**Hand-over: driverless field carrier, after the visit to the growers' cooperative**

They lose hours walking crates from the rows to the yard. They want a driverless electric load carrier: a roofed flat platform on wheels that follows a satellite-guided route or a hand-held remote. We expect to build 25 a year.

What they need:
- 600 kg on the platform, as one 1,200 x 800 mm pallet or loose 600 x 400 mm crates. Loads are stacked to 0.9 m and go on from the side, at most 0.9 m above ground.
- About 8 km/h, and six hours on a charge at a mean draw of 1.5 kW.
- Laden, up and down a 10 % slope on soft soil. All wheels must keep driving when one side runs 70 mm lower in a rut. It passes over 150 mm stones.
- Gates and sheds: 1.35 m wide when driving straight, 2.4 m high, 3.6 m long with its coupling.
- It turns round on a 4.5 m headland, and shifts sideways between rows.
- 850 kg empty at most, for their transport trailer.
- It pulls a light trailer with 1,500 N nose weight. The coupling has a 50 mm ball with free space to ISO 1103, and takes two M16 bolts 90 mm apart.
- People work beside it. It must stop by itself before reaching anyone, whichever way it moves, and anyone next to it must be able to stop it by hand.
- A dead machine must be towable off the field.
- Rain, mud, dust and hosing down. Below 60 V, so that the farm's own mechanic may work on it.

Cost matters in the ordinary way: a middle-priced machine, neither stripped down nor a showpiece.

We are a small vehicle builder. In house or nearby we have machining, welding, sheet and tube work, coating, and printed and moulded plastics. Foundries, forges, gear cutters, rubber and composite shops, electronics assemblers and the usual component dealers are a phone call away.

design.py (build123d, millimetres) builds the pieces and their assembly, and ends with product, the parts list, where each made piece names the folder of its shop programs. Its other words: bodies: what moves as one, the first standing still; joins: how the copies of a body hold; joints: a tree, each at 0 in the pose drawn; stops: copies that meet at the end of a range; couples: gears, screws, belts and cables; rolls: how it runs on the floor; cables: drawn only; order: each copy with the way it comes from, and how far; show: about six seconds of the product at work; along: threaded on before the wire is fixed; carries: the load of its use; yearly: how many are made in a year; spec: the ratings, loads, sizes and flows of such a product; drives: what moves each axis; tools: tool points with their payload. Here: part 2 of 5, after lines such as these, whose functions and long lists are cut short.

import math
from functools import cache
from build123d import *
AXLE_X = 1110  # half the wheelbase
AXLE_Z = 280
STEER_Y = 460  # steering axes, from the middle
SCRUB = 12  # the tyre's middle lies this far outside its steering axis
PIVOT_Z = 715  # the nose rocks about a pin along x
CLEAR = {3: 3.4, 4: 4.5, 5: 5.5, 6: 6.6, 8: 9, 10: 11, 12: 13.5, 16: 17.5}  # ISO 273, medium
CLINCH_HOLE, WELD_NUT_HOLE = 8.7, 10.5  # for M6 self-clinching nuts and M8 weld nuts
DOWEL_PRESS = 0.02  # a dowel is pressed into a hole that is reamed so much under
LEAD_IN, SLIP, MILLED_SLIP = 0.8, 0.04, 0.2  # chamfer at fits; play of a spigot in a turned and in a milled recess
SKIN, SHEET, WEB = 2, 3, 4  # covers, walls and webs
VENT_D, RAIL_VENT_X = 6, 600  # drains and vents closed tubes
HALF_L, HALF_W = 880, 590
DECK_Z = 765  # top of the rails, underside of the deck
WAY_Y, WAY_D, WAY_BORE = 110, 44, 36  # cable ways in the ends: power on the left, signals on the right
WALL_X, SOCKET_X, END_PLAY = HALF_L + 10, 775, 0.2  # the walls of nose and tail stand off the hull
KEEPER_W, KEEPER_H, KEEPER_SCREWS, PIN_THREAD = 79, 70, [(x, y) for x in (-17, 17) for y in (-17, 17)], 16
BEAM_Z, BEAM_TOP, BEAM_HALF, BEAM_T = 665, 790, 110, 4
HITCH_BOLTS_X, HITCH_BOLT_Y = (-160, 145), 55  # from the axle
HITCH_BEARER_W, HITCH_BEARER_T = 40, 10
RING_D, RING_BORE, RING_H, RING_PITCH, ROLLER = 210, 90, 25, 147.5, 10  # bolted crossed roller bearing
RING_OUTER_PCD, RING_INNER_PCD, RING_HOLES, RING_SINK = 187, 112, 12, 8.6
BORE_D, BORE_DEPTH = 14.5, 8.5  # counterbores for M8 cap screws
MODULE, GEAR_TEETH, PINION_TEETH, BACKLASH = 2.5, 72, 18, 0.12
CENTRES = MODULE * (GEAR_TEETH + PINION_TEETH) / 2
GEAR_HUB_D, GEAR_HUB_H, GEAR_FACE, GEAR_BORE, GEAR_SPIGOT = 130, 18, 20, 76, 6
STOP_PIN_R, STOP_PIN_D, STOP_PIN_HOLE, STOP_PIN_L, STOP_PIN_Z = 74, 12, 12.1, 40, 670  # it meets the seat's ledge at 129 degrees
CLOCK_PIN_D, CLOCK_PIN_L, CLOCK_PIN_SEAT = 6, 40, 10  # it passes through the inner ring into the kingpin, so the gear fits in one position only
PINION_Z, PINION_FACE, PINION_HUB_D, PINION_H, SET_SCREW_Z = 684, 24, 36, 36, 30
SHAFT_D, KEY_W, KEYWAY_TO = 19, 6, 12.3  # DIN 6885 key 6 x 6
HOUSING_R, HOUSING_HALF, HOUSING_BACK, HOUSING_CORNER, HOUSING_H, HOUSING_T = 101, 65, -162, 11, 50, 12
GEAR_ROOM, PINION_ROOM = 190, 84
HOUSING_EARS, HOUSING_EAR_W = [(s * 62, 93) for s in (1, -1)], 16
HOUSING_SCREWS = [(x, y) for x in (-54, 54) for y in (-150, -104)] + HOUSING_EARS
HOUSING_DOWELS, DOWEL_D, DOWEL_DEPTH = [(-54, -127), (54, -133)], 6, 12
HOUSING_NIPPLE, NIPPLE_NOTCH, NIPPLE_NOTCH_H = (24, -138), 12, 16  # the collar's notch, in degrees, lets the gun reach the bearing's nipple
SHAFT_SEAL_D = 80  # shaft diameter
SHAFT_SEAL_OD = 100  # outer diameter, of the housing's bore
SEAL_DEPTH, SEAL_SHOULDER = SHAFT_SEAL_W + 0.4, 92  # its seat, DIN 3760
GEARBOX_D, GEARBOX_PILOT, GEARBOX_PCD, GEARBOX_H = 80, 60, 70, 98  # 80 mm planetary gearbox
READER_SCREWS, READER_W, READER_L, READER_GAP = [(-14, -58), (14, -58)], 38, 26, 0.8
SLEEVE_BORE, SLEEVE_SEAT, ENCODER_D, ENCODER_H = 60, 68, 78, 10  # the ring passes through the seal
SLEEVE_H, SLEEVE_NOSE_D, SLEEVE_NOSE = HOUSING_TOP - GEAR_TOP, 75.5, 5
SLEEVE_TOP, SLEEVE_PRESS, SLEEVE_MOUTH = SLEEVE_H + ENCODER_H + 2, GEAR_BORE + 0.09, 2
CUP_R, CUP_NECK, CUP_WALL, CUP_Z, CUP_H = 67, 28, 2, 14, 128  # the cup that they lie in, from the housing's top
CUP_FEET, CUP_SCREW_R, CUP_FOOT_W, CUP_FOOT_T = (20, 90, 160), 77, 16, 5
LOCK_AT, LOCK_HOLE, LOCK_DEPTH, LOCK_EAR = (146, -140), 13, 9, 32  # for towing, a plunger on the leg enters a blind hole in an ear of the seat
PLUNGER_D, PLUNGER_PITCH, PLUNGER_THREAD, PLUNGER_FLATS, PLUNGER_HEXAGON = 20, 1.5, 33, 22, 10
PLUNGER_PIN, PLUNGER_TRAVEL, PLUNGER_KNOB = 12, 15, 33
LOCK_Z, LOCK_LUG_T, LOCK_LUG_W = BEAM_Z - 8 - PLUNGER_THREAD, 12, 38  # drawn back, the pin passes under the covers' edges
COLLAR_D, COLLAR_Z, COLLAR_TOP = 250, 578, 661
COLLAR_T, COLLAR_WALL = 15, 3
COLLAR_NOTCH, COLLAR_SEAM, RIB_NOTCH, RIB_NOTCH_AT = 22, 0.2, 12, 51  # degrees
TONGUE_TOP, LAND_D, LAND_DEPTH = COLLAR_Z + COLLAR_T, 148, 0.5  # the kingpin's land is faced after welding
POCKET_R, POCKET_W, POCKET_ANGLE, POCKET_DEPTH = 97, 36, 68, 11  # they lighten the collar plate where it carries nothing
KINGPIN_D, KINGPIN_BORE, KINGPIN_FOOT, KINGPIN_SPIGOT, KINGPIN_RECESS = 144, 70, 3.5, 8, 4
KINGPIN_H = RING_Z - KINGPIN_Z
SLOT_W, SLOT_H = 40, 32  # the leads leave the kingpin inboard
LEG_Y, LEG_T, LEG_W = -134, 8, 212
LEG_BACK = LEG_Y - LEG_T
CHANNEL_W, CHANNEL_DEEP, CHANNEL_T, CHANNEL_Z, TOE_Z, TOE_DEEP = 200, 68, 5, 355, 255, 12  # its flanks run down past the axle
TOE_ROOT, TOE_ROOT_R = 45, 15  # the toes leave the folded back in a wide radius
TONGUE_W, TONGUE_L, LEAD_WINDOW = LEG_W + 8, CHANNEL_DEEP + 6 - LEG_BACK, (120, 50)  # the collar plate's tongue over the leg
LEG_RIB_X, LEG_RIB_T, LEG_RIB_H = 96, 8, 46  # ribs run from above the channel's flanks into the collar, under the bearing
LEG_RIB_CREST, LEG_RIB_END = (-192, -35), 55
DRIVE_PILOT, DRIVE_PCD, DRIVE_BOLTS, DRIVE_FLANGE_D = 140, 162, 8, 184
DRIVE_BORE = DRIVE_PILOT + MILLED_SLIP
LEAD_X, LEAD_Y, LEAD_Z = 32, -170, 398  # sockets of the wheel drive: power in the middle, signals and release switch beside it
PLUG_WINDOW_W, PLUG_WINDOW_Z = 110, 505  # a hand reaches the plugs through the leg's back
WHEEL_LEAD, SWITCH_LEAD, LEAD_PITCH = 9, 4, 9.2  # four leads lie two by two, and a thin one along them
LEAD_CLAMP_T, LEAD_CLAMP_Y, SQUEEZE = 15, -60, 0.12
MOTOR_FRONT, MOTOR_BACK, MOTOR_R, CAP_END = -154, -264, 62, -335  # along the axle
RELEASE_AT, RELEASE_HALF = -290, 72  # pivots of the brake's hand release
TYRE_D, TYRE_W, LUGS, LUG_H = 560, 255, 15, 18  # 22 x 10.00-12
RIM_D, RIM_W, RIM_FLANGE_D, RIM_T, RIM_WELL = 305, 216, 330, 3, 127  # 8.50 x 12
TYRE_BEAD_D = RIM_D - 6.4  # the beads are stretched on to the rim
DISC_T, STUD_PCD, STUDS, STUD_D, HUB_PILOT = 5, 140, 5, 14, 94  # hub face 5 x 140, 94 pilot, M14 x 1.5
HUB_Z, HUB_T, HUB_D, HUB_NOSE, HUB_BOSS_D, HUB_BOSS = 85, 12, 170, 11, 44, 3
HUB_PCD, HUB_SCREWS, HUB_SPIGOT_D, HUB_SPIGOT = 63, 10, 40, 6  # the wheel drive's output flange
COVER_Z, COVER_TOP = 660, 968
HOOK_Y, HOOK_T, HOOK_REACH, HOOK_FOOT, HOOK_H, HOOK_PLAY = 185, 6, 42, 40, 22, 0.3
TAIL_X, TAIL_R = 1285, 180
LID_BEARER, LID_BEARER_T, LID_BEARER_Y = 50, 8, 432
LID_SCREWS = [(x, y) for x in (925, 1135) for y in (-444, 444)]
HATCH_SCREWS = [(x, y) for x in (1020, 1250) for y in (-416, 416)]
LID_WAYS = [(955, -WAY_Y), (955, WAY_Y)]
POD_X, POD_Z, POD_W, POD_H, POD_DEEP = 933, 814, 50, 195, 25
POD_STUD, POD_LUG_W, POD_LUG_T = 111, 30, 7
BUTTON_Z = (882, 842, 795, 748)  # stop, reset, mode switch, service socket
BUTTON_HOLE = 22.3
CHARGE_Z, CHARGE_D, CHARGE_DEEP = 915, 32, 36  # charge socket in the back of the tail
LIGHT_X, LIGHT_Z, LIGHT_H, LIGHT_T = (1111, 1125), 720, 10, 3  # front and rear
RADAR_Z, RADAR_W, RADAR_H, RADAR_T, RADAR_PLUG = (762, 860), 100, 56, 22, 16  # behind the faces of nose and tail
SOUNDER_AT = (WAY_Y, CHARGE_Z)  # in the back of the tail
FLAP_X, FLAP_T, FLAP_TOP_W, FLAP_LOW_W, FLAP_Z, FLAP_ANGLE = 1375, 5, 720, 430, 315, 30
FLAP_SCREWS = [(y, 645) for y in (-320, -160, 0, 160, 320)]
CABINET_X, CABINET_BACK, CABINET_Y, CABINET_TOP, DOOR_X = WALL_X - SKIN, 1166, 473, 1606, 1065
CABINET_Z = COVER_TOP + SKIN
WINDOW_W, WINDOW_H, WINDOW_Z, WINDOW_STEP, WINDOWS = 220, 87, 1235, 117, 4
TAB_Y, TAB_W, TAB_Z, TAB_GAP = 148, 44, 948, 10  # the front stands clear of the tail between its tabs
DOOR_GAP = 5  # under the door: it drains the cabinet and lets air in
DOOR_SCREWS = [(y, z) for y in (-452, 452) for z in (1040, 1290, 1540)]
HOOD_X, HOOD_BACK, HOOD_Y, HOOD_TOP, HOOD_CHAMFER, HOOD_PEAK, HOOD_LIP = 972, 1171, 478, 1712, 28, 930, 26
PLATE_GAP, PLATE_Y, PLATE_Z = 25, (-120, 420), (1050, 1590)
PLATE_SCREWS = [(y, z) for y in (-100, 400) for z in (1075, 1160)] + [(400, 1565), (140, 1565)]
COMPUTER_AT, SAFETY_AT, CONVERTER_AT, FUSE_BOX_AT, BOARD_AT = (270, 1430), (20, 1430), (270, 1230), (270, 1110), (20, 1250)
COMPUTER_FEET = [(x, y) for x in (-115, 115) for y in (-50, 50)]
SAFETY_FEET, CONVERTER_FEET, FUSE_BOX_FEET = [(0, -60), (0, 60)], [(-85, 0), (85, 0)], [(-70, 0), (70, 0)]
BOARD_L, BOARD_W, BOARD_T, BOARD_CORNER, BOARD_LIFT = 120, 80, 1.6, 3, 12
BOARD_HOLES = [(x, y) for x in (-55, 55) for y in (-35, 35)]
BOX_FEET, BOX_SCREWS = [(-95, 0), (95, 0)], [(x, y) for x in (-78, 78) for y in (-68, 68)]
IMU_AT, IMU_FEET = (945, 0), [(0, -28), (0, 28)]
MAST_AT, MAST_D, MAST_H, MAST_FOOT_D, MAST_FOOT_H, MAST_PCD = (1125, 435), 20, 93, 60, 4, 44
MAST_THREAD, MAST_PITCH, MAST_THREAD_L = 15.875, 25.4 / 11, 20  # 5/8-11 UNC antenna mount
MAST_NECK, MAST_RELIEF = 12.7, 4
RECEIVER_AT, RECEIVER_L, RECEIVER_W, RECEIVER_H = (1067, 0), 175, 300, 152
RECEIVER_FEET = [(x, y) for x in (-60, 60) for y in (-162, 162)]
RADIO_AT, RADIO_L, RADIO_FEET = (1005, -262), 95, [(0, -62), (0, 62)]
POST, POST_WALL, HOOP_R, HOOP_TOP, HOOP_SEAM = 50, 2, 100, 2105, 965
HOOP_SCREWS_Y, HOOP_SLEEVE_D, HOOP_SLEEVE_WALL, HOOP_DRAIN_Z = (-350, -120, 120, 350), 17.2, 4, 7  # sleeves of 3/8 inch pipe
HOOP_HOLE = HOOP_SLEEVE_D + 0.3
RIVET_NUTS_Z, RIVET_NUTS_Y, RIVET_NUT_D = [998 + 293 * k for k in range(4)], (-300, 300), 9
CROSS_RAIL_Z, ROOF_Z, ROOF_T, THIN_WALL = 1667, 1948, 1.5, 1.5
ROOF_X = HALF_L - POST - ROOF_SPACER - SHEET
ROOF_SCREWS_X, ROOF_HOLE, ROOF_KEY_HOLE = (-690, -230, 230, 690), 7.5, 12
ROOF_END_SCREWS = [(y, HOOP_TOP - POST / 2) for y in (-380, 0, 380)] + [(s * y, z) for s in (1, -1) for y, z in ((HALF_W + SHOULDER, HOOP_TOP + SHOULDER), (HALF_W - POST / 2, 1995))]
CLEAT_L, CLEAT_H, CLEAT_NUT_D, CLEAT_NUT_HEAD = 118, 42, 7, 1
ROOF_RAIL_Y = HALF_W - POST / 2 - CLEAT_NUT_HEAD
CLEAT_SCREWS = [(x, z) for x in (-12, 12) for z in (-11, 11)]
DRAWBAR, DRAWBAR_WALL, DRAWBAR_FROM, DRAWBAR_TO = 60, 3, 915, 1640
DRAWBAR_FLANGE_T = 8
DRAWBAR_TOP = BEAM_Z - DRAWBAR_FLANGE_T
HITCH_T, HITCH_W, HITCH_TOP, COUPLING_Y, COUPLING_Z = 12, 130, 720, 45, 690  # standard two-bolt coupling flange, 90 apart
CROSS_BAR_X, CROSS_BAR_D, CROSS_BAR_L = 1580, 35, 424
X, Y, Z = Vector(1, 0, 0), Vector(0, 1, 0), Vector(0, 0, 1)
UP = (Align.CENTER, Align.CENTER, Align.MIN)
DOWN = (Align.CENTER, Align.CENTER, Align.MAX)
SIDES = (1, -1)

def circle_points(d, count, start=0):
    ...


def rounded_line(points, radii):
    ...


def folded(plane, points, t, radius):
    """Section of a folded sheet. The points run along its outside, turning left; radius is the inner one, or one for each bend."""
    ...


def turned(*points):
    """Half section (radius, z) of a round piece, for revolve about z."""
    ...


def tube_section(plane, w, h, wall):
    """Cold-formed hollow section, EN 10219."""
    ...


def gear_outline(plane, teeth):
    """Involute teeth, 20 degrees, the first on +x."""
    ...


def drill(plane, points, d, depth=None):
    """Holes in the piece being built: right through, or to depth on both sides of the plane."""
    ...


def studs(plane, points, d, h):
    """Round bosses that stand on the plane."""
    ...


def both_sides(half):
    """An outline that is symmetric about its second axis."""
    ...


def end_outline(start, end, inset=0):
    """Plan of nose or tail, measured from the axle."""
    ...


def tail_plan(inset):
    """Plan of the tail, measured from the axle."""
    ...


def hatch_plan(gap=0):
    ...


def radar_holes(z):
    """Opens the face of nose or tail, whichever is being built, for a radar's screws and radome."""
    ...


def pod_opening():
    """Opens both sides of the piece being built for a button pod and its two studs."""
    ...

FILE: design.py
def make_nose_hook():  # slides on over the beam's floor, and carries the cover while its screws are out
    throat = SKIN + HOOK_PLAY
    with BuildPart() as hook:
        with BuildSketch(Plane.XZ):
            Polygon((0, 0), (HOOK_FOOT, 0), (HOOK_FOOT, HOOK_T), (HOOK_FOOT / 4, HOOK_H), (-HOOK_REACH, HOOK_H - 8), (-HOOK_REACH, throat + 3), (12 - HOOK_REACH, throat), (0, throat), align=None)
        extrude(amount=HOOK_T / 2, both=True)
    return hook.part


def make_flap_angle():
    with BuildPart() as angle:
        extrude(folded(Plane.XZ, [(0, -FLAP_ANGLE), (0, 0), (-FLAP_ANGLE, 0)], SHEET, SHEET), amount=FLAP_TOP_W / 2, both=True)
        drill(Plane.YZ, [(y, z - BEAM_Z + SHEET) for y, z in FLAP_SCREWS], CLEAR[5])
    return angle.part


def make_front_flap():  # its taper clears the steered tyres
    with BuildPart() as flap:
        with BuildSketch(Plane.YZ):
            Polygon(*both_sides([(FLAP_LOW_W / 2, FLAP_Z), (FLAP_TOP_W / 2, COVER_Z - FLAP_ANGLE), (FLAP_TOP_W / 2, COVER_Z - 4)]), align=None)
        extrude(amount=FLAP_T)
        drill(Plane.YZ, FLAP_SCREWS, CLEAR[5])
    return flap.part


def make_flap_strip():
    with BuildPart() as strip:
        with BuildSketch(Plane.YZ):
            with Locations((0, FLAP_SCREWS[0][1])):
                RectangleRounded(FLAP_TOP_W, 22, 3)
        extrude(amount=SHEET)
        drill(Plane.YZ, FLAP_SCREWS, CLEAR[5])
    return strip.part


def make_tail_skirt():
    with BuildPart() as skirt:
        extrude(folded(Plane.XY.offset(COVER_Z), end_outline(WALL_X, TAIL_X), SKIN, TAIL_R - SKIN), amount=COVER_TOP - COVER_Z, dir=Z)
        pod_opening()
        drill(Plane.YZ, [(0, LIGHT_Z)], 6)  # the light's lead
        drill(Plane.YZ, [(-WAY_Y, CHARGE_Z)], CHARGE_D + 0.5)
        drill(Plane.YZ, [SOUNDER_AT], BUTTON_HOLE)
        radar_holes(RADAR_Z[1])
        drill(Plane.YZ, [(y, PIVOT_Z + z) for y, z in KEEPER_SCREWS], 12)  # the keeper's screws and their driver pass
    return skirt.part


def make_tail_lid():
    with BuildPart() as lid:
        with BuildSketch():
            add(tail_plan(-1))
            add(hatch_plan(1), mode=Mode.SUBTRACT)
        extrude(amount=SKIN)
        drill(Plane.XY, [(x - AXLE_X, y) for x, y in LID_SCREWS], CLEAR[8] + 1)
        drill(Plane.XY, [(x - AXLE_X, y) for x, y in LID_WAYS], WAY_D + 10)
    return lid.part


def make_tail_hatch():  # with the door off, it slides out rearward from under the cabinet
    with BuildPart() as hatch:
        with BuildSketch():
            add(tail_plan(-1))
            add(hatch_plan(), mode=Mode.INTERSECT)
        extrude(amount=SKIN)
        drill(Plane.XY, [(x - AXLE_X, y) for x, y in HATCH_SCREWS], CLEAR[6] + 0.9)
    return hatch.part


def make_lid_bearer():  # turned over for the other side
    with BuildPart() as bearer:
        with BuildSketch():
            with Locations((WALL_X + SHEET - AXLE_X, LID_BEARER_Y)):
                Rectangle(TAIL_X - WALL_X, LID_BEARER, align=(Align.MIN, Align.CENTER))
            add(tail_plan(SKIN), mode=Mode.INTERSECT)
            with Locations(*[(x, STEER_Y + y) for x, y in GEAR_SCREWS if y < 1]):  # a driver reaches the steering gear's screws
                Circle(10, mode=Mode.SUBTRACT)
        extrude(amount=LID_BEARER_T / 2, both=True)
        for screws, d in ((LID_SCREWS, 8), (HATCH_SCREWS, 6)):
            drill(Plane.XY, [(x - AXLE_X, y) for x, y in screws if y > 0], d)
    return bearer.part


def make_button_pod():
    """Sunk panel for four 22 mm devices; z points out of the vehicle."""
    deep = POD_DEEP - SKIN
    with BuildPart() as pod:
        with BuildSketch():
            RectangleRounded(POD_W + 2 * SHEET, POD_H + 2 * SHEET, SHEET)
        extrude(amount=-deep - SHEET)
        with BuildSketch():
            SlotCenterToCenter(2 * POD_STUD, POD_LUG_W, rotation=90)
        extrude(amount=-POD_LUG_T)
        Box(POD_W, POD_H, deep, align=DOWN, mode=Mode.SUBTRACT)
        drill(Plane.XY, [(0, z - POD_Z) for z in BUTTON_Z], BUTTON_HOLE)
        drill(Plane.XY, [(0, s * POD_STUD) for s in SIDES], CLEAR[4] + 0.5)
    return pod.part


# ================================================================ steering and legs, drawn on the steering axis
CLOCK_PIN, *KINGPIN_SCREWS = circle_points(RING_INNER_PCD, RING_HOLES, -90)  # the leads pass where the twelfth screw would be, and the gear's pin takes its hole
GEAR_SCREWS = circle_points(RING_INNER_PCD, RING_HOLES // 2)
GEARBOX_SCREWS = [(x, y - CENTRES) for x, y in circle_points(GEARBOX_PCD, 4, 45)]
DRIVE_SCREWS = circle_points(DRIVE_PCD, DRIVE_BOLTS, 22.5)
CUP_SCREWS = [point for angle in CUP_FEET for point in circle_points(2 * CUP_SCREW_R, 1, angle)]
COLLAR_DRAINS = [(0, 0), (0, POCKET_R)]


def make_collar_plate():
    r, land, floor = RING_BORE / 2, COLLAR_T - LAND_DEPTH, COLLAR_T - POCKET_DEPTH
    with BuildPart() as plate:
        with BuildSketch():
            Circle(COLLAR_D / 2)
            RectangleRounded(TONGUE_W, TONGUE_L, 8, align=(Align.CENTER, Align.MAX))
            with Locations((0, LEAD_Y)):
                RectangleRounded(*LEAD_WINDOW, 18, mode=Mode.SUBTRACT)  # the leads drop into the leg
        extrude(amount=COLLAR_T)
        with BuildSketch(Plane.XY.offset(floor)):
            Circle(KINGPIN_BORE / 2)
            SlotArc(CenterArc((0, 0), POCKET_R, 90 - POCKET_ANGLE / 2, POCKET_ANGLE), POCKET_W)
        extrude(amount=POCKET_DEPTH, mode=Mode.SUBTRACT)
        revolve(turned((0, land - KINGPIN_RECESS), (r, land - KINGPIN_RECESS), (r, land - LEAD_IN), (r + LEAD_IN, land), (LAND_D / 2, land), (LAND_D / 2, COLLAR_T), (0, COLLAR_T)), mode=Mode.SUBTRACT)
        drill(Plane.XY, COLLAR_DRAINS + KINGPIN_SCREWS, CLEAR[8])
        drill(Plane.XY, KINGPIN_SCREWS, BORE_D, BORE_DEPTH)
    return plate.part


def make_collar_ring():
    """Mud shield round the bearing, rolled; inboard lie its seam and the notches for the leads, the grease gun and the ribs, which it doesn't touch."""
    r, high = COLLAR_D / 2, COLLAR_TOP - TONGUE_TOP
    notches = [(0, COLLAR_NOTCH, 0, SLOT_H), (0, NIPPLE_NOTCH, high - NIPPLE_NOTCH_H, high), *[(s * RIB_NOTCH_AT, RIB_NOTCH, 0, LEG_RIB_H + 2) for s in SIDES]]
    with BuildPart() as ring:
        revolve(Rot(0, 0, COLLAR_SEAM / 2 - 90) * turned((r - COLLAR_WALL, 0), (r, 0), (r, high), (r - COLLAR_WALL, high)), revolution_arc=360 - COLLAR_SEAM)
        for at, angle, low, top in notches:
            revolve(Rot(0, 0, at - angle / 2 - 90) * turned((r - 10, low), (r + 5, low), (r + 5, top), (r - 10, top)), revolution_arc=angle, mode=Mode.SUBTRACT)
    return ring.part


def make_leg_rib():
    """Carries the leg's bending past the tongue's welds: a side force at the tyre gives 28 MPa a kN at their toes and 42 in its crest."""
    with BuildPart() as rib:
        with BuildSketch(Plane.YZ) as outline:
            Polygon((-TONGUE_L, 0), (LEG_RIB_END, 0), (LEG_RIB_END, LEG_RIB_T), *[(y, LEG_RIB_H) for y in LEG_RIB_CREST[::-1]], (-TONGUE_L, LEG_RIB_T), align=None)
            fillet(outline.vertices().group_by(Axis.Y)[-1].sort_by(Axis.X)[-1], 80)
        extrude(amount=LEG_RIB_T / 2, both=True)
    return rib.part


def make_lock_lug():  # stands out from the unloaded end of a rib, and carries the plunger
    root = (LEG_RIB_X + LEG_RIB_T / 2, LEG_RIB_CREST[0] + LOCK_LUG_W / 2 + 4)
    with BuildPart() as lug:
        with BuildSketch():
            SlotCenterPoint(root, LOCK_AT, LOCK_LUG_W)
            split(bisect_by=Plane.YZ.offset(root[0]))
        extrude(amount=LOCK_LUG_T)
        drill(Plane.XY, [LOCK_AT], PLUNGER_D)
    return lug.part


def make_leg_plate():  # drawn on the axle, y up
    with BuildPart() as leg:
        with BuildSketch():
            Circle(LEG_W / 2)
            Rectangle(LEG_W, COLLAR_Z - AXLE_Z, align=(Align.CENTER, Align.MIN))
        extrude(amount=LEG_T)
        Hole(DRIVE_BORE / 2)
        chamfer(leg.edges().filter_by(GeomType.CIRCLE).sort_by(SortBy.RADIUS)[:2].sort_by(Axis.Z)[0], LEAD_IN)
        drill(Plane.XY, DRIVE_SCREWS, CLEAR[10])
    return leg.part


def make_leg_channel():  # closes the leg to a box and guards its leads
    half, flat, toe = CHANNEL_W / 2, CHANNEL_DEEP - 2 * CHANNEL_T - 1, TOE_Z - CHANNEL_Z
    with BuildPart() as channel:
        extrude(folded(Plane.XY, [(-half, 0), (-half, -CHANNEL_DEEP), (half, -CHANNEL_DEEP), (half, 0)], CHANNEL_T, CHANNEL_T + 1), amount=COLLAR_Z - CHANNEL_Z, dir=Z)
        with BuildSketch(Plane.YZ.offset(-half), Plane.YZ.offset(half - CHANNEL_T)) as toes:  # toes on both sides of the drive's flange
            Polygon((0, CHANNEL_T), (-flat, CHANNEL_T), (-flat, 0), (-TOE_ROOT, 0), (-TOE_DEEP, toe), (0, toe), align=None)
            fillet(toes.vertices().group_by(Axis.X)[1], TOE_ROOT_R)
        extrude(amount=CHANNEL_T)
        with BuildSketch(Plane.XZ.offset(CHANNEL_DEEP)):  # the drive's flange and terminal box pass under it, and its plugs go in above them
            with Locations((0, AXLE_Z - CHANNEL_Z)):
                Circle(DRIVE_FLANGE_D / 2 + 4)
                RectangleRounded(PLUG_WINDOW_W, PLUG_WINDOW_Z - AXLE_Z, 25, align=(Align.CENTER, Align.MIN))
        extrude(amount=-CHANNEL_T, mode=Mode.SUBTRACT)
    return channel.part


def make_kingpin():
    r, spigot, bore, c = KINGPIN_D / 2, (RING_BORE - SLIP) / 2, KINGPIN_BORE / 2, LEAD_IN
    foot, low, top = (RING_BORE - MILLED_SLIP) / 2, -KINGPIN_FOOT, KINGPIN_H + KINGPIN_SPIGOT
    with BuildPart() as kingpin:
        revolve(turned((bore, low + c), (bore + c, low), (foot - c, low), (foot, low + c), (foot, 0), (r - c, 0), (r, c), (r, KINGPIN_H - c), (r - c, KINGPIN_H),
                       (spigot, KINGPIN_H), (spigot, top - c), (spigot - c, top), (bore + c, top), (bore, top - c)))
        drill(Plane.XY, KINGPIN_SCREWS, CLEAR[8])
        drill(Plane.XY, [CLOCK_PIN], CLEAR[CLOCK_PIN_D])
        with Locations((0, -r, SLOT_H)):
            Box(SLOT_W, 2 * r, KINGPIN_H, align=DOWN, mode=Mode.SUBTRACT)
    return kingpin.part


def make_lead_clamp():
    """Squeezed between kingpin and collar plate, it holds the five leads and keeps mud out of the bore."""
    eye = round((WHEEL_LEAD + LEAD_PITCH) * (1 - SQUEEZE))
    with BuildPart() as clamp:
        with BuildSketch():
            RectangleRounded(SLOT_W, round(SLOT_H * (1 + SQUEEZE)), 1)
            RectangleRounded(eye, eye, 4, mode=Mode.SUBTRACT)
            with Locations((0, -eye / 2)):
                SlotCenterToCenter(2, SWITCH_LEAD * (1 - SQUEEZE), rotation=90, mode=Mode.SUBTRACT)
            Rectangle(1, SLOT_H, align=(Align.CENTER, Align.MAX), mode=Mode.SUBTRACT)  # opens to go over the leads
        extrude(amount=LEAD_CLAMP_T / 2, both=True)
    return clamp.part


def make_lead_cup():
    """Carries the coil of the wheel leads, and keeps it upright and off the servo while it winds and unwinds."""
    r, cone, reach = CUP_R + CUP_WALL, CUP_Z + CUP_R - CUP_NECK, CUP_SCREW_R + 6
    foot = turned((r - 12, 0), (reach, 0), (reach, CUP_FOOT_T), (r, CUP_FOOT_T), (r, cone), (r - 12, cone - 12))
    with BuildPart() as cup:
        with BuildSketch(Plane.XZ) as section:
            Polygon((CUP_NECK, CUP_Z), (CUP_NECK + 2 * CUP_WALL, CUP_Z), (r, cone - CUP_WALL), (r, CUP_H), (CUP_R, CUP_H), (CUP_R, cone), align=None)
            fillet(section.vertices().group_by(Axis.Y)[-1] + section.vertices().group_by(Axis.X)[0], 0.4 * CUP_WALL)
        revolve()
        for angle in CUP_FEET:
            extrude(Rot(0, 0, angle) * Pos(-1, 0) * foot, amount=CUP_FOOT_W / 2, both=True)
        drill(Plane.XY, CUP_SCREWS, CLEAR[4])
    return cup.part


def make_steering_gear():
    spigot, bore, top, c = (RING_BORE - SLIP) / 2, GEAR_BORE / 2, GEAR_HUB_H + GEAR_FACE, LEAD_IN
    with BuildPart() as gear:
        extrude(gear_outline(Plane.XY.offset(GEAR_HUB_H), GEAR_TEETH), amount=GEAR_FACE, dir=Z)
        revolve(turned((0, -GEAR_SPIGOT), (spigot - c, -GEAR_SPIGOT), (spigot, c - GEAR_SPIGOT), (spigot, 0), (GEAR_HUB_D / 2, 0), (GEAR_HUB_D / 2, GEAR_HUB_H), (0, GEAR_HUB_H)))
        revolve(turned((0, -GEAR_SPIGOT), (bore, -GEAR_SPIGOT), (bore, top - c), (bore + c, top), (0, top)), mode=Mode.SUBTRACT)
        drill(Plane.XY, GEAR_SCREWS, CLEAR[8])
        drill(Plane.XY.offset(top), GEAR_SCREWS, BORE_D, BORE_DEPTH)
        drill(Plane.XY, [(0, STOP_PIN_R)], STOP_PIN_HOLE)
        drill(Plane.XY, [CLOCK_PIN], CLOCK_PIN_D - DOWEL_PRESS, CLOCK_PIN_SEAT + 1)
    return gear.part


def make_steering_pinion():
    r, c = SHAFT_D / 2, LEAD_IN
    with BuildPart() as pinion:
        extrude(gear_outline(Plane.XY, PINION_TEETH), amount=PINION_FACE, dir=Z)
        Cylinder(PINION_HUB_D / 2, PINION_H, align=UP)
        revolve(turned((0, 0), (r, 0), (r, PINION_H - c), (r + c, PINION_H), (0, PINION_H)), mode=Mode.SUBTRACT)
        Box(KEYWAY_TO, KEY_W, PINION_H, align=(Align.MIN, Align.CENTER, Align.MIN), mode=Mode.SUBTRACT)
        drill(Plane.YZ.offset(PINION_HUB_D / 2), [(0, SET_SCREW_Z)], 5, PINION_HUB_D / 2)
    return pinion.part


def housing_plan():
    with BuildSketch() as plan:
        with Locations((0, HOUSING_BACK)):
            RectangleRounded(2 * HOUSING_HALF, -HOUSING_BACK, HOUSING_CORNER, align=(Align.CENTER, Align.MIN))
        for ear in HOUSING_EARS:
            SlotCenterPoint(Vector(ear) / 2, ear, HOUSING_EAR_W)
        Circle(HOUSING_R)
        fillet(plan.vertices().filter_by(lambda v: abs(math.hypot(v.X, v.Y) - HOUSING_R) < 0.01 and abs(v.Y) > 1), HOUSING_CORNER)
    return plan.sketch


def make_steering_housing():
    """Carries the gear motor, and shuts both gears and the top of the bearing in with their grease; it is bedded on its seat with liquid gasket."""
    under, c, pinion = HOUSING_H - HOUSING_T, LEAD_IN, Pos(0, -CENTRES)
    with BuildPart() as housing:
        extrude(housing_plan(), amount=HOUSING_H)
        drill(Plane.XY, [(0, 0)], GEAR_ROOM, under)
        drill(Plane.XY, [(0, -CENTRES)], PINION_ROOM, under)
        seat, shoulder, floor = SHAFT_SEAL_OD / 2, SEAL_SHOULDER / 2, HOUSING_H - SEAL_DEPTH
        revolve(turned((0, under), (shoulder, under), (shoulder, floor), (seat, floor), (seat, HOUSING_H - c), (seat + c, HOUSING_H), (0, HOUSING_H)), mode=Mode.SUBTRACT)
        r = GEARBOX_PILOT / 2  # H7
        revolve(pinion * turned((0, under), (r, under), (r, HOUSING_H - c), (r + c, HOUSING_H), (0, HOUSING_H)), Axis(pinion.position, Z), mode=Mode.SUBTRACT)
        drill(Plane.XY, GEARBOX_SCREWS, CLEAR[6])
        drill(Plane.XY, HOUSING_SCREWS, CLEAR[8])
        drill(Plane.XY, HOUSING_DOWELS, DOWEL_D + 0.02, DOWEL_DEPTH)
        drill(Plane.XY, READER_SCREWS, 3)
        drill(Plane.XY, CUP_SCREWS, 4)
    return housing.part


def make_encoder_sleeve():  # the housing's seal runs on it; it carries the angle ring and guides the leads
    press, track, seat, bore, top, c = SLEEVE_PRESS / 2, SHAFT_SEAL_D / 2, (SLEEVE_SEAT - SLIP) / 2, SLEEVE_BORE / 2, SLEEVE_TOP, LEAD_IN
    with BuildPart() as sleeve:
        revolve(turned((bore, c - GEAR_FACE), (bore + c, -GEAR_FACE), (press - c, -GEAR_FACE), (press, c - GEAR_FACE), (press, 0), (track, 0), (track, SLEEVE_H - SLEEVE_NOSE), (SLEEVE_NOSE_D / 2, SLEEVE_H),
                       (seat, SLEEVE_H), (seat, top - c), (seat - c, top), (bore + SLEEVE_MOUTH, top), (bore, top - SLEEVE_MOUTH)))
    return sleeve.part


def make_wheel_hub():
    spigot, pilot, nose, c = (HUB_SPIGOT_D - SLIP) / 2, HUB_PILOT / 2 - 0.1, HUB_T + HUB_NOSE, LEAD_IN
    with BuildPart() as hub:
        revolve(turned((0, -HUB_SPIGOT), (spigot - c, -HUB_SPIGOT), (spigot, c - HUB_SPIGOT), (spigot, 0), (HUB_D / 2 - c, 0), (HUB_D / 2, c), (HUB_D / 2, HUB_T - c), (HUB_D / 2 - c, HUB_T), (pilot, HUB_T),
                       (pilot, nose - c), (pilot - c, nose), (HUB_BOSS_D / 2, nose), (HUB_BOSS_D / 2, nose + HUB_BOSS - c), (HUB_BOSS_D / 2 - c, nose + HUB_BOSS), (0, nose + HUB_BOSS)))
        drill(Plane.XY, circle_points(HUB_PCD, HUB_SCREWS), CLEAR[8])
        drill(Plane.XY.offset(nose), circle_points(HUB_PCD, HUB_SCREWS), BORE_D, BORE_DEPTH)
        drill(Plane.XY, circle_points(STUD_PCD, STUDS), STUD_D)
    return hub.part


# ================================================================ cabinet: an aluminium weldment, drawn from the axle like the tail
def make_cabinet_body():
    front, back, lip = CABINET_X - AXLE_X, CABINET_BACK - AXLE_X, CABINET_Y - 38
    with BuildPart() as body:
        extrude(folded(Plane.XY.offset(CABINET_Z), [(back, lip), (back, CABINET_Y), (front, CABINET_Y), (front, -CABINET_Y), (back, -CABINET_Y), (back, -lip)], SKIN, SKIN), amount=CABINET_TOP - CABINET_Z, dir=Z)
        with Locations((front, 0, CABINET_Z)):
            Box(3 * SKIN, 2 * TAB_Y - TAB_W, TAB_GAP, align=UP, mode=Mode.SUBTRACT)
        with BuildSketch(Plane.YZ.offset(front)):
            with Locations(*[(s * TAB_Y, TAB_Z + 12) for s in SIDES]):
                RectangleRounded(TAB_W, 50, 4)
        extrude(amount=SKIN)
        with Locations(*[(front, 0, WINDOW_Z + k * WINDOW_STEP) for k in range(WINDOWS)]):
            Box(3 * SKIN, WINDOW_W, WINDOW_H, mode=Mode.SUBTRACT)
        drill(Plane.YZ.offset(front), [(s * TAB_Y, TAB_Z) for s in SIDES], CLEAR[6] + 1.4, 2 * SKIN)
        drill(Plane.YZ.offset(back), DOOR_SCREWS, CLINCH_HOLE, 2 * SKIN)
    return body.part


def make_cabinet_floor():
    with BuildPart() as floor:
        with BuildSketch():
            with Locations(((CABINET_X + CABINET_BACK) / 2 - AXLE_X, 0)):
                RectangleRounded(CABINET_BACK - CABINET_X - 2 * SKIN, 2 * (CABINET_Y - SKIN), 3)
            add(hatch_plan(2), mode=Mode.SUBTRACT)
        extrude(amount=WEB)
        drill(Plane.XY, [(x - AXLE_X, y) for x, y in LID_SCREWS], CLEAR[8] + 1)
        drill(Plane.XY, [(x - AXLE_X, y) for x, y in LID_WAYS], WAY_D)
        drill(Plane.XY, [(IMU_AT[0] + x - AXLE_X, IMU_AT[1] + y) for x, y in IMU_FEET], 4)
    return floor.part


def make_cabinet_top():
    with BuildPart() as top:
        with BuildSketch():
            with Locations(((CABINET_X + HOOD_BACK + 5) / 2 - AXLE_X, 0)):
                RectangleRounded(HOOD_BACK + 5 - CABINET_X, 2 * HOOD_Y + 10, 4)
            with Locations((RECEIVER_AT[0] - AXLE_X, 0)):
                RectangleRounded(100, 600, 20, mode=Mode.SUBTRACT)  # warm air leaves under the hood
            with Locations((CABINET_X - AXLE_X, 0)):  # the top window runs on into it
                Rectangle(2 * (PLATE_GAP - SKIN), WINDOW_W, mode=Mode.SUBTRACT)
        extrude(amount=SKIN)
    return top.part


def make_cabinet_door():
    back, side = CABINET_BACK + SKIN - AXLE_X, CABINET_Y + SKIN + 1
    with BuildPart() as door:
        extrude(folded(Plane.XY.offset(CABINET_Z + DOOR_GAP), [(DOOR_X - AXLE_X, -side), (back, -side), (back, side), (DOOR_X - AXLE_X, side)], SKIN, SKIN), amount=CABINET_TOP - CABINET_Z - DOOR_GAP - 2, dir=Z)
        drill(Plane.YZ, DOOR_SCREWS, CLEAR[6] + 1.4)
    return door.part


def hood_outline(front):
    back = HOOD_BACK - AXLE_X
    half = [(front - AXLE_X, -HOOD_Y), (back - HOOD_CHAMFER, -HOOD_Y), (back, HOOD_CHAMFER - HOOD_Y)]
    return half + [(x, -y) for x, y in reversed(half)]


def make_hood_wall():
    with BuildPart() as wall:
        extrude(folded(Plane.XY, hood_outline(HOOD_X), SKIN, SKIN), amount=HOOD_TOP - SHEET - CABINET_TOP - SKIN, dir=Z)
    return wall.part


def make_hood_top():
    shifted = lambda at, points: [(at[0] + x - AXLE_X, at[1] + y) for x, y in points]
    with BuildPart() as top:
        extrude(folded(Plane.XZ, [(HOOD_BACK - AXLE_X, 0), (HOOD_PEAK - AXLE_X, 0), (HOOD_PEAK - AXLE_X, -HOOD_LIP)], SHEET, SHEET), amount=HOOD_Y, both=True)
        with BuildSketch():
            Polygon(*hood_outline(HOOD_PEAK), align=None)
        extrude(amount=-HOOD_LIP, mode=Mode.INTERSECT)
        for s in SIDES:
            drill(Plane.XY, shifted((MAST_AT[0], s * MAST_AT[1]), MAST_STUDS), 5)
        drill(Plane.XY, shifted(RECEIVER_AT, RECEIVER_FEET) + shifted(RADIO_AT, RADIO_FEET), 5)
        drill(Plane.XY, shifted(RECEIVER_AT, [(0, 0)]), 24)  # the receiver's gland
    return top.part

def make_mounting_plate():  # drawn as seen through the door; it screens the windows
    (y0, y1), (z0, z1) = PLATE_Y, PLATE_Z
    shifted = lambda at, points: [(at[0] + y, at[1] + z) for y, z in points]
    with BuildPart() as plate:
        with BuildSketch(Plane.YZ):
            with Locations(((y0 + y1) / 2, (z0 + z1) / 2)):
                RectangleRounded(y1 - y0, z1 - z0, 6)
        extrude(amount=-SHEET)
        drill(Plane.YZ, PLATE_SCREWS, CLEAR[5] + 0.5)
        for at, feet in ((COMPUTER_AT, COMPUTER_FEET), (SAFETY_AT, SAFETY_FEET), (CONVERTER_AT, CONVERTER_FEET), (FUSE_BOX_AT, FUSE_BOX_FEET), (BOARD_AT, BOX_FEET)):
            drill(Plane.YZ, shifted(at, feet), 4)
    return plate.part


def make_relay_board():
    with BuildPart() as board:
        with BuildSketch():
            RectangleRounded(BOARD_L, BOARD_W, BOARD_CORNER)
        extrude(amount=BOARD_T)
        drill(Plane.XY, BOARD_HOLES, 3.2)
    return board.part


MAST_STUDS = circle_points(MAST_PCD, 3)


def make_antenna_mast():
    r, thread, top = MAST_D / 2, MAST_THREAD / 2, MAST_H + MAST_THREAD_L
    with BuildPart() as mast:
        revolve(turned((0, 0), (MAST_FOOT_D / 2, 0), (MAST_FOOT_D / 2, MAST_FOOT_H - 1), (MAST_FOOT_D / 2 - 1, MAST_FOOT_H), (r + 3, MAST_FOOT_H), (r, MAST_FOOT_H + 3), (r, MAST_H),
                       (MAST_NECK / 2, MAST_H), (MAST_NECK / 2, MAST_H + MAST_RELIEF), (thread, MAST_H + MAST_RELIEF), (thread, top - 1.5), (thread - 1.5, top), (0, top)))
        drill(Plane.XY, MAST_STUDS, CLEAR[5])
    return mast.part


# ================================================================ canopy
def hoop_tube(leg_end, bar):
    """A square tube bent to a U, with its legs ending at leg_end and its middle at the height bar."""
    y = HALF_W - POST / 2
    path = Wire(rounded_line([Vector(0, -y, leg_end), Vector(0, -y, bar), Vector(0, y, bar), Vector(0, y, leg_end)], [HOOP_R - POST / 2] * 2))
    return tube_section(Plane((0, -y, leg_end)), POST, POST, POST_WALL), path


def make_hoop_foot():
    with BuildPart() as hoop:
        sweep(*hoop_tube(HOOP_SEAM - DECK_Z, POST / 2))
        drill(Plane.XY, [(0, y) for y in HOOP_SCREWS_Y], HOOP_HOLE)
        drill(Plane.YZ.offset(POST / 2), [(0, HOOP_DRAIN_Z)], VENT_D, 2 * POST_WALL)
    return hoop.part


def make_hoop_sleeve():  # the screw clamps through it, not through the tube's walls
    with BuildPart() as sleeve:
        Cylinder(HOOP_SLEEVE_D / 2, POST, align=UP)
        Hole(HOOP_SLEEVE_D / 2 - HOOP_SLEEVE_WALL)
    return sleeve.part


def make_hoop_arch():
    with BuildPart() as hoop:
        sweep(*hoop_tube(HOOP_SEAM - DECK_Z, HOOP_TOP - DECK_Z - POST / 2))
        for s in SIDES:
            drill(Plane.XZ.offset(s * HALF_W), [(0, z - DECK_Z) for z in RIVET_NUTS_Z], RIVET_NUT_D, 2 * POST_WALL)
            drill(Plane.XZ.offset(s * (HALF_W - POST)), [(x, ROOF_Z - POST / 2 - DECK_Z + z) for x, z in CLEAT_SCREWS], CLEAT_NUT_D, 2 * POST_WALL)
        for x, d in ((-POST / 2, ROOF_HOLE), (POST / 2, ROOF_KEY_HOLE)):
            drill(Plane.YZ.offset(x), [(y, z - DECK_Z) for y, z in ROOF_END_SCREWS], d, 2 * POST_WALL)
        drill(Plane.XY.offset(HOOP_TOP - POST - DECK_Z), [(0, y) for y in RIVET_NUTS_Y], RIVET_NUT_D, 2 * POST_WALL)
    return hoop.part


def make_cross_rail():
    with BuildPart() as rail:
        extrude(tube_section(Plane.XZ, POST, POST, THIN_WALL), amount=HALF_W - POST, both=True)
        drill(Plane.XY.offset(-POST / 2), [(0, 0)], VENT_D, 2 * SKIN)
    return rail.part


def make_roof_rail():
    with BuildPart() as rail:
        extrude(tube_section(Plane.YZ, POST, POST, THIN_WALL), amount=HALF_L - POST, both=True)
        for z, d in ((POST / 2, ROOF_HOLE), (-POST / 2, ROOF_KEY_HOLE)):
            drill(Plane.XY.offset(z), [(x, 0) for x in ROOF_SCREWS_X], d, 2 * SKIN)
    return rail.part


def make_rail_cleat():
    with BuildPart() as cleat:
        with BuildSketch():
            with Locations((POST / 2 - 4 - CLEAT_L / 2, 0)):
                RectangleRounded(CLEAT_L, CLEAT_H, 4)
        extrude(amount=WEB / 2, both=True)
        drill(Plane.XY, CLEAT_SCREWS, CLEAR[5] + 0.5)
    return cleat.part


def make_roof():
    high, lip = HOOP_TOP - ROOF_Z, HALF_W - POST + 6
    with BuildPart() as roof:
        extrude(folded(Plane.YZ, both_sides([(lip, 0), (HALF_W, 0), (HALF_W, high)]), ROOF_T, [SKIN, HOOP_R - ROOF_T, HOOP_R - ROOF_T, SKIN]), amount=ROOF_X, both=True)
        drill(Plane.XY, [(x, s * ROOF_RAIL_Y) for x in ROOF_SCREWS_X for s in SIDES], CLINCH_HOLE, 2 * ROOF_T)
    return roof.part


def make_roof_rib():
    high = HOOP_TOP - ROOF_Z
    with BuildPart() as rib:
        extrude(folded(Plane.YZ, both_sides([(HALF_W - 1, 4), (HALF_W - 1, high - 1)]), POST - 2, HOOP_R - POST + 1), amount=SHEET, dir=X)
        drill(Plane.YZ, [(y, z - ROOF_Z) for y, z in ROOF_END_SCREWS], CLINCH_HOLE)
    return rib.part


def make_roof_bow():  # stiffens the roof's middle
    y, high = HALF_W - ROOF_T, HOOP_TOP - ROOF_Z - ROOF_T
    with BuildPart() as bow:
        extrude(folded(Plane.YZ, both_sides([(y, 12), (y, high)]), 40, HOOP_R - ROOF_T - 40), amount=SHEET / 2, both=True)
    return bow.part


# ================================================================ hitch
def make_drawbar():
    with BuildPart() as bar:
        extrude(tube_section(Plane.YZ, DRAWBAR, DRAWBAR, DRAWBAR_WALL), amount=DRAWBAR_TO - DRAWBAR_FROM)
    return bar.part


def make_drawbar_flange():
    with BuildPart() as flange:
        with BuildSketch():
            RectangleRounded(50, 2 * HITCH_BOLT_Y + HITCH_BEARER_W, 8)
        extrude(amount=DRAWBAR_FLANGE_T)
        drill(Plane.XY, [(0, s * HITCH_BOLT_Y) for s in SIDES], CLEAR[10] + 1)
    return flange.part


def make_hitch_plate():
    low = DRAWBAR_TOP - DRAWBAR - 6
    with BuildPart() as plate:
        with BuildSketch(Plane.YZ) as outline:
            Polygon(*both_sides([(DRAWBAR / 2 + 8, low), (HITCH_W / 2 + 5, DRAWBAR_TOP), (HITCH_W / 2 + 5, HITCH_TOP)]), align=None)
            fillet(outline.vertices(), 8)
        extrude(amount=HITCH_T)
        drill(Plane.YZ, [(s * COUPLING_Y, COUPLING_Z) for s in SIDES], CLEAR[16])
    return plate.part


def make_cross_bar():
    with BuildPart() as bar:
        Cylinder(CROSS_BAR_D / 2, CROSS_BAR_L)
    return bar.part


# ================================================================ bought: wheels, drawn along the axle
def tyre_lug(s):
    """One lug, from the middle of the tread to the shoulder on side s."""
    half, crown = TYRE_W / 2, TYRE_D / 2 - LUG_H
    with BuildPart() as lug:
        with BuildSketch(Plane.XZ.rotated((0, 0, 60))):
            with BuildLine():
                ThreePointArc((crown + 4, 10 - half), (TYRE_D / 2, 0), (crown + 4, half - 10))
                for side in SIDES:
                    ThreePointArc((crown + 4, side * (half - 10)), (crown - 16, side * (half - 2)), (crown - 36, side * (half - 5)))
                    Polyline((crown - 36, side * (half - 5)), (crown - 17, side * (half - 17)), (crown - 4, 0))
            make_face()
        revolve(revolution_arc=60)
        with BuildSketch(Plane.XZ.offset(-TYRE_D)):
            with BuildLine():
                ThreePointArc((76, -10 * s), (12, 52 * s), (-32, s * (half + 4)))
                Line((-32, s * (half + 4)), (-78, s * (half + 4)))
                ThreePointArc((-78, s * (half + 4)), (-18, 42 * s), (48, -14 * s))
                Line((48, -14 * s), (76, -10 * s))
            make_face()
        extrude(amount=TYRE_D, dir=-Y, mode=Mode.INTERSECT)
    return lug.part


def make_tyre():
    """22 x 10.00-12 with chevron lugs; at the top (+y) their points run toward +x."""
    bead, half, crown, seat = TYRE_BEAD_D / 2, TYRE_W / 2, TYRE_D / 2 - LUG_H, RIM_W / 2
    lugs = [tyre_lug(1), Rot(0, 0, 180 / LUGS) * tyre_lug(-1)]
    with BuildPart() as tyre:
        with BuildSketch(Plane.XZ):
            with BuildLine():
                for wall in (0, 9):  # outside and inside of the carcass
                    ThreePointArc((crown - 14 - wall, wall - half + 12), (crown - wall, 0), (crown - 14 - wall, half - 12 - wall))
                    for s in SIDES:
                        ThreePointArc((crown - 14 - wall, s * (half - 12 - wall)), (bead + 63, s * (half - wall)), (bead + 17, s * (seat - wall)))
                for s in SIDES:
                    Polyline((bead + 17, s * seat), (bead, s * seat), (bead, s * (seat - 9)), (bead + 17, s * (seat - 9)))
            make_face()
        revolve()
        with PolarLocations(0, LUGS):
            add(lugs)
    return tyre.part


def make_rim():
    bead, seat, t, disc = RIM_D / 2, RIM_W / 2, RIM_T, HUB_Z + HUB_T - SCRUB
    flange, well = RIM_FLANGE_D / 2, seat - 39
    half = [(RIM_WELL, well), (RIM_WELL + 6, well + 8), (bead, well + 18), (bead, seat), (flange - 2, seat), (flange, seat + 5), (flange, seat + 12), (flange - t, seat + 12), (flange - t - 3, seat + t + 1),
            (bead - t - 1, seat + t), (bead - t - 2, well + 21), (RIM_WELL + 3, well + 10), (RIM_WELL - t, well + 1)]
    with BuildPart() as rim:
        revolve(turned(*half, *[(r, -z) for r, z in reversed(half)]))
        with BuildSketch(Plane.XZ) as dish:
            Polygon((HUB_PILOT / 2, disc), (RIM_WELL - 15, disc), (RIM_WELL - 11, well - 14), (RIM_WELL - 8, well - 30), (RIM_WELL - 1, well - 30), (RIM_WELL - 1, well - 16), (RIM_WELL - 6, well - 12),
                    (RIM_WELL - 10, disc + DISC_T), (HUB_PILOT / 2, disc + DISC_T), align=None)
            fillet(dish.vertices().group_by(Axis.Y)[-1].sort_by(Axis.X)[-1], 6)
        revolve()
        drill(Plane.XY, circle_points(STUD_PCD, STUDS), STUD_D + 1.5)
        drill(Plane.XY.offset(VALVE_Z + 8), VALVE, 8, 12)
    return rim.part


VALVE, VALVE_Z = circle_points(2 * (RIM_WELL + 11), 1, 36), RIM_W / 2 - 33


def make_tyre_valve():
    with BuildPart() as valve:
        revolve(turned((0, 0), (4, 0), (4, 22), (3, 24), (3, 28), (4.5, 28), (4.5, 37), (3.5, 38), (0, 38)))
    return valve.part


def make_wheel_stud():
    with BuildPart() as stud:
        revolve(turned((0, -5), (11, -5), (11, 0), (STUD_D / 2, 0), (STUD_D / 2, 34), (STUD_D / 2 - 1.2, 35), (0, 35)))
    return stud.part


# ================================================================ bought: wheel drive, drawn along the axle with y up
HUB_BEARINGS_Z, MOTOR_BEARINGS_Z = (2, 44), (MOTOR_FRONT - 14, MOTOR_BACK + 1)


def make_wheel_gearbox():
    with BuildPart() as case:
        revolve(turned((55, 74), (57, 72), (57, 62), (62, 57), (62, 2), (68, -4), (68, LEG_Y + 2), (DRIVE_PILOT / 2 - 0.02, LEG_Y), (DRIVE_PILOT / 2 - 0.02, LEG_BACK), (DRIVE_FLANGE_D / 2, LEG_BACK),
                       (DRIVE_FLANGE_D / 2, MOTOR_FRONT), (16, MOTOR_FRONT), (16, LEG_BACK), (56, LEG_BACK), (56, -6), (42, -6), (42, 2),
                       (47.5, 2), (47.5, 25), (43, 25), (43, 44), (47.5, 44), (47.5, 67), (52, 67), (52, 74)))
        drill(Plane.XY.offset(MOTOR_FRONT), DRIVE_SCREWS, 10, LEG_BACK - MOTOR_FRONT)
    return case.part


def planets(circle, r, face, *heights):  # three for each stage, in windows of the carrier being built; drawn as one with it and without teeth
    with Locations(*[(x, y, z) for x, y in circle_points(circle, 3) for z in heights]):
        Cylinder(1.3 * r, face, mode=Mode.SUBTRACT)
        Cylinder(r, face)


def make_wheel_carrier():
    """Output flange, its shaft and the planet carriers."""
    with BuildPart() as carrier:
        revolve(turned((0, HUB_Z - 7), (HUB_SPIGOT_D / 2, HUB_Z - 7), (HUB_SPIGOT_D / 2, HUB_Z), (45, HUB_Z), (45, 67.5), (38, 67.5), (38, 67), (30, 67),
                       (30, -10), (50, -10), (50, LEG_Y), (10.5, LEG_Y), (10.5, -60), (0, -60)))
        drill(Plane.XY.offset(HUB_Z), circle_points(HUB_PCD, HUB_SCREWS), 8, 14)
        planets(76, 17, 26, -45, -100)
    return carrier.part


def ring_part(bore, d, h):
    with BuildPart() as ring:
        Cylinder(d / 2, h, align=UP)
        Hole(bore / 2)
    return ring.part


def make_hub_bearing():  # 32012
    return ring_part(60.04, 95, 23)


def make_hub_seal():
    return ring_part(90.04, 104, 6)


def make_motor_housing():
    with BuildPart() as housing:
        revolve(turned((12, MOTOR_FRONT), (MOTOR_R + 6, MOTOR_FRONT), (MOTOR_R + 6, MOTOR_FRONT - 8), (MOTOR_R, MOTOR_FRONT - 8), (MOTOR_R, MOTOR_BACK + 10), (MOTOR_R + 8, MOTOR_BACK + 10), (MOTOR_R + 8, MOTOR_BACK),
                       (12, MOTOR_BACK), (12, MOTOR_BACK + 1), (21, MOTOR_BACK + 1), (21, MOTOR_BACK + 13), (MOTOR_R - 5, MOTOR_BACK + 13),
                       (MOTOR_R - 5, MOTOR_FRONT - 14), (21, MOTOR_FRONT - 14), (21, MOTOR_FRONT - 2), (12, MOTOR_FRONT - 2)))
        with Locations((0, 0, (MOTOR_FRONT + MOTOR_BACK) / 2)):
            with PolarLocations(MOTOR_R + 3, 19, 135, 285):
                Box(10, 3, MOTOR_FRONT - MOTOR_BACK - 12)  # cooling fins
        with Locations((0, MOTOR_R + 17, LEAD_Y - 22)):
            Box(88, 42, 72)  # terminal box
        for x, d in ((0, 28), (LEAD_X, 18), (-LEAD_X, 12)):  # keyed sockets for power, for brake and encoder, and for the release switch
            studs(Plane((0, MOTOR_R + 38, LEAD_Y), X, Y), [(x, 0)], d, LEAD_Z - AXLE_Z - MOTOR_R - 38)
    return housing.part


def make_motor_stator():
    return ring_part(81, 2 * MOTOR_R - 10, MOTOR_FRONT - MOTOR_BACK - 42)


def make_motor_rotor():
    """Magnets, shaft and sun gear."""
    with BuildPart() as rotor:
        revolve(turned((0, -62), (9.98, -62), (9.98, MOTOR_FRONT - 14), (13, MOTOR_FRONT - 14), (13, MOTOR_FRONT - 30), (40, MOTOR_FRONT - 30), (40, MOTOR_BACK + 30), (13, MOTOR_BACK + 30), (13, MOTOR_BACK + 13),
                       (9.98, MOTOR_BACK + 13), (9.98, MOTOR_BACK - 1), (45, MOTOR_BACK - 1), (45, MOTOR_BACK - 9), (9.98, MOTOR_BACK - 9), (9.98, MOTOR_BACK - 54), (0, MOTOR_BACK - 54)))
    return rotor.part


def make_motor_bearing():  # 6004
    return ring_part(20, 42, 12)


def make_wheel_brake():
    with BuildPart() as brake:
        revolve(turned((50, 0), (64, 0), (64, -48), (16, -48), (16, -9.3), (50, -9.3)))
    return brake.part


def make_motor_encoder():
    with BuildPart() as encoder:
        revolve(turned((16, 0), (26, 0), (26, -14), (0, -14), (0, -7), (16, -7)))
    return encoder.part


def make_brake_cap():
    r, end = MOTOR_R + 7, CAP_END - MOTOR_BACK
    with BuildPart() as cap:
        revolve(turned((r - 2.5, 0), (r, 0), (r, end + 16), (r - 16, end), (0, end), (0, end + 2.5), (r - 17, end + 2.5), (r - 2.5, end + 17)))
        for s in SIDES:  # sealed pivots of the hand release
            studs(Plane((s * (r - 2), 0, RELEASE_AT - MOTOR_BACK), Y, s * X), [(0, 0)], 18, RELEASE_HALF - r + 2)
    return cap.part


def make_brake_release():  # pulled inboard, it latches the brake open; drawn at rest and without its latch
    half, bow = RELEASE_HALF + WEB, MOTOR_R + 18
    with BuildPart() as lever:
        extrude(folded(Plane.XY, both_sides([(half, -10), (half, bow)]), WEB, MOTOR_R), amount=8, both=True)
        studs(Plane((0, bow, 0), X, Y), [(0, 0)], 12, 45)
    return lever.part


def make_release_switch():  # the lever at rest holds its two contacts closed; the drive's maker wires it to the third socket
    with BuildPart() as switch:
        with Locations((0, MOTOR_R + 7, MOTOR_BACK - RELEASE_AT)):
            Box(30, 20, 15, align=(Align.CENTER, Align.MIN, Align.MAX))
        studs(Plane.XY.offset(8), [(0, MOTOR_R + 16)], 6, 4)
    return switch.part


# ================================================================ bought: steering
def make_plunger_body():  # its hexagon seats on z = 0, and its thread points to -z
    with BuildPart() as body:
        Cylinder(PLUNGER_D / 2, PLUNGER_THREAD, align=DOWN)
        chamfer(body.edges().group_by(Axis.Z)[0], 0.6 * PLUNGER_PITCH)
        with BuildSketch():
            RegularPolygon(PLUNGER_FLATS / 2, 6, major_radius=False)
        extrude(amount=PLUNGER_HEXAGON)
        Hole(PLUNGER_PIN / 2 + 0.03)
    return body.part


def make_plunger_pin():  # drawn back, in its rest position
    r, knob, low = PLUNGER_PIN / 2, PLUNGER_KNOB / 2, PLUNGER_HEXAGON + PLUNGER_TRAVEL + 0.3
    with BuildPart() as pin:
        revolve(turned((0, -PLUNGER_THREAD), (r - 1, -PLUNGER_THREAD), (r, 1 - PLUNGER_THREAD), (r, low), (10, low), (10, low + 12), (knob, low + 20), (knob, low + 32), (0, low + 32)))
        fillet(pin.edges().filter_by(GeomType.CIRCLE).sort_by(Axis.Z)[-1], 9)
    return pin.part


def make_slewing_outer_ring():
    p, h, c = RING_PITCH / 2 + 0.25, ROLLER * 0.707, RING_H / 2
    with BuildPart() as ring:
        revolve(turned((p, 0), (RING_D / 2, 0), (RING_D / 2, RING_H), (p, RING_H), (p, c + h), (p + h, c), (p, c - h)))
        chamfer(ring.edges().filter_by(GeomType.CIRCLE).group_by(SortBy.RADIUS)[-1], 1.2)
        drill(Plane.XY, circle_points(RING_OUTER_PCD, RING_HOLES, 15), CLEAR[8])
        drill(Plane.XY, circle_points(RING_OUTER_PCD, RING_HOLES, 15), 14, RING_SINK)
        drill(Plane.XZ.offset(RING_D / 2), [(0, c)], 6, 8)  # grease port
    return ring.part


def make_slewing_inner_ring():
    p, h, c = RING_PITCH / 2, ROLLER * 0.707, RING_H / 2
    with BuildPart() as ring:
        revolve(turned((RING_BORE / 2, 0), (p - 0.25, 0), (p - 0.25, c - h), (p, c - h), (p + h, c), (p, c + h), (p - 0.25, c + h), (p - 0.25, RING_H), (RING_BORE / 2, RING_H)))
        chamfer(ring.edges().filter_by(GeomType.CIRCLE).group_by(SortBy.RADIUS)[0], 1.2)
        drill(Plane.XY, circle_points(RING_INNER_PCD, RING_HOLES), 8)
    return ring.part


def make_steering_seal():
    """V-ring on the kingpin; its lip runs on the bearing's outer ring."""
    r, section, stretch, fitted, squeeze = KINGPIN_D / 2, 8, 1.5, 15.5, 2.5
    with BuildPart() as seal:
        revolve(turned((r - stretch, -fitted), (r + 4, -fitted), (r + section, -7), (r + section, -4), (r + 4, -3.5), (r + section, squeeze - 2), (r + section, squeeze), (r + 5, squeeze), (r - stretch, -3)))
    return seal.part
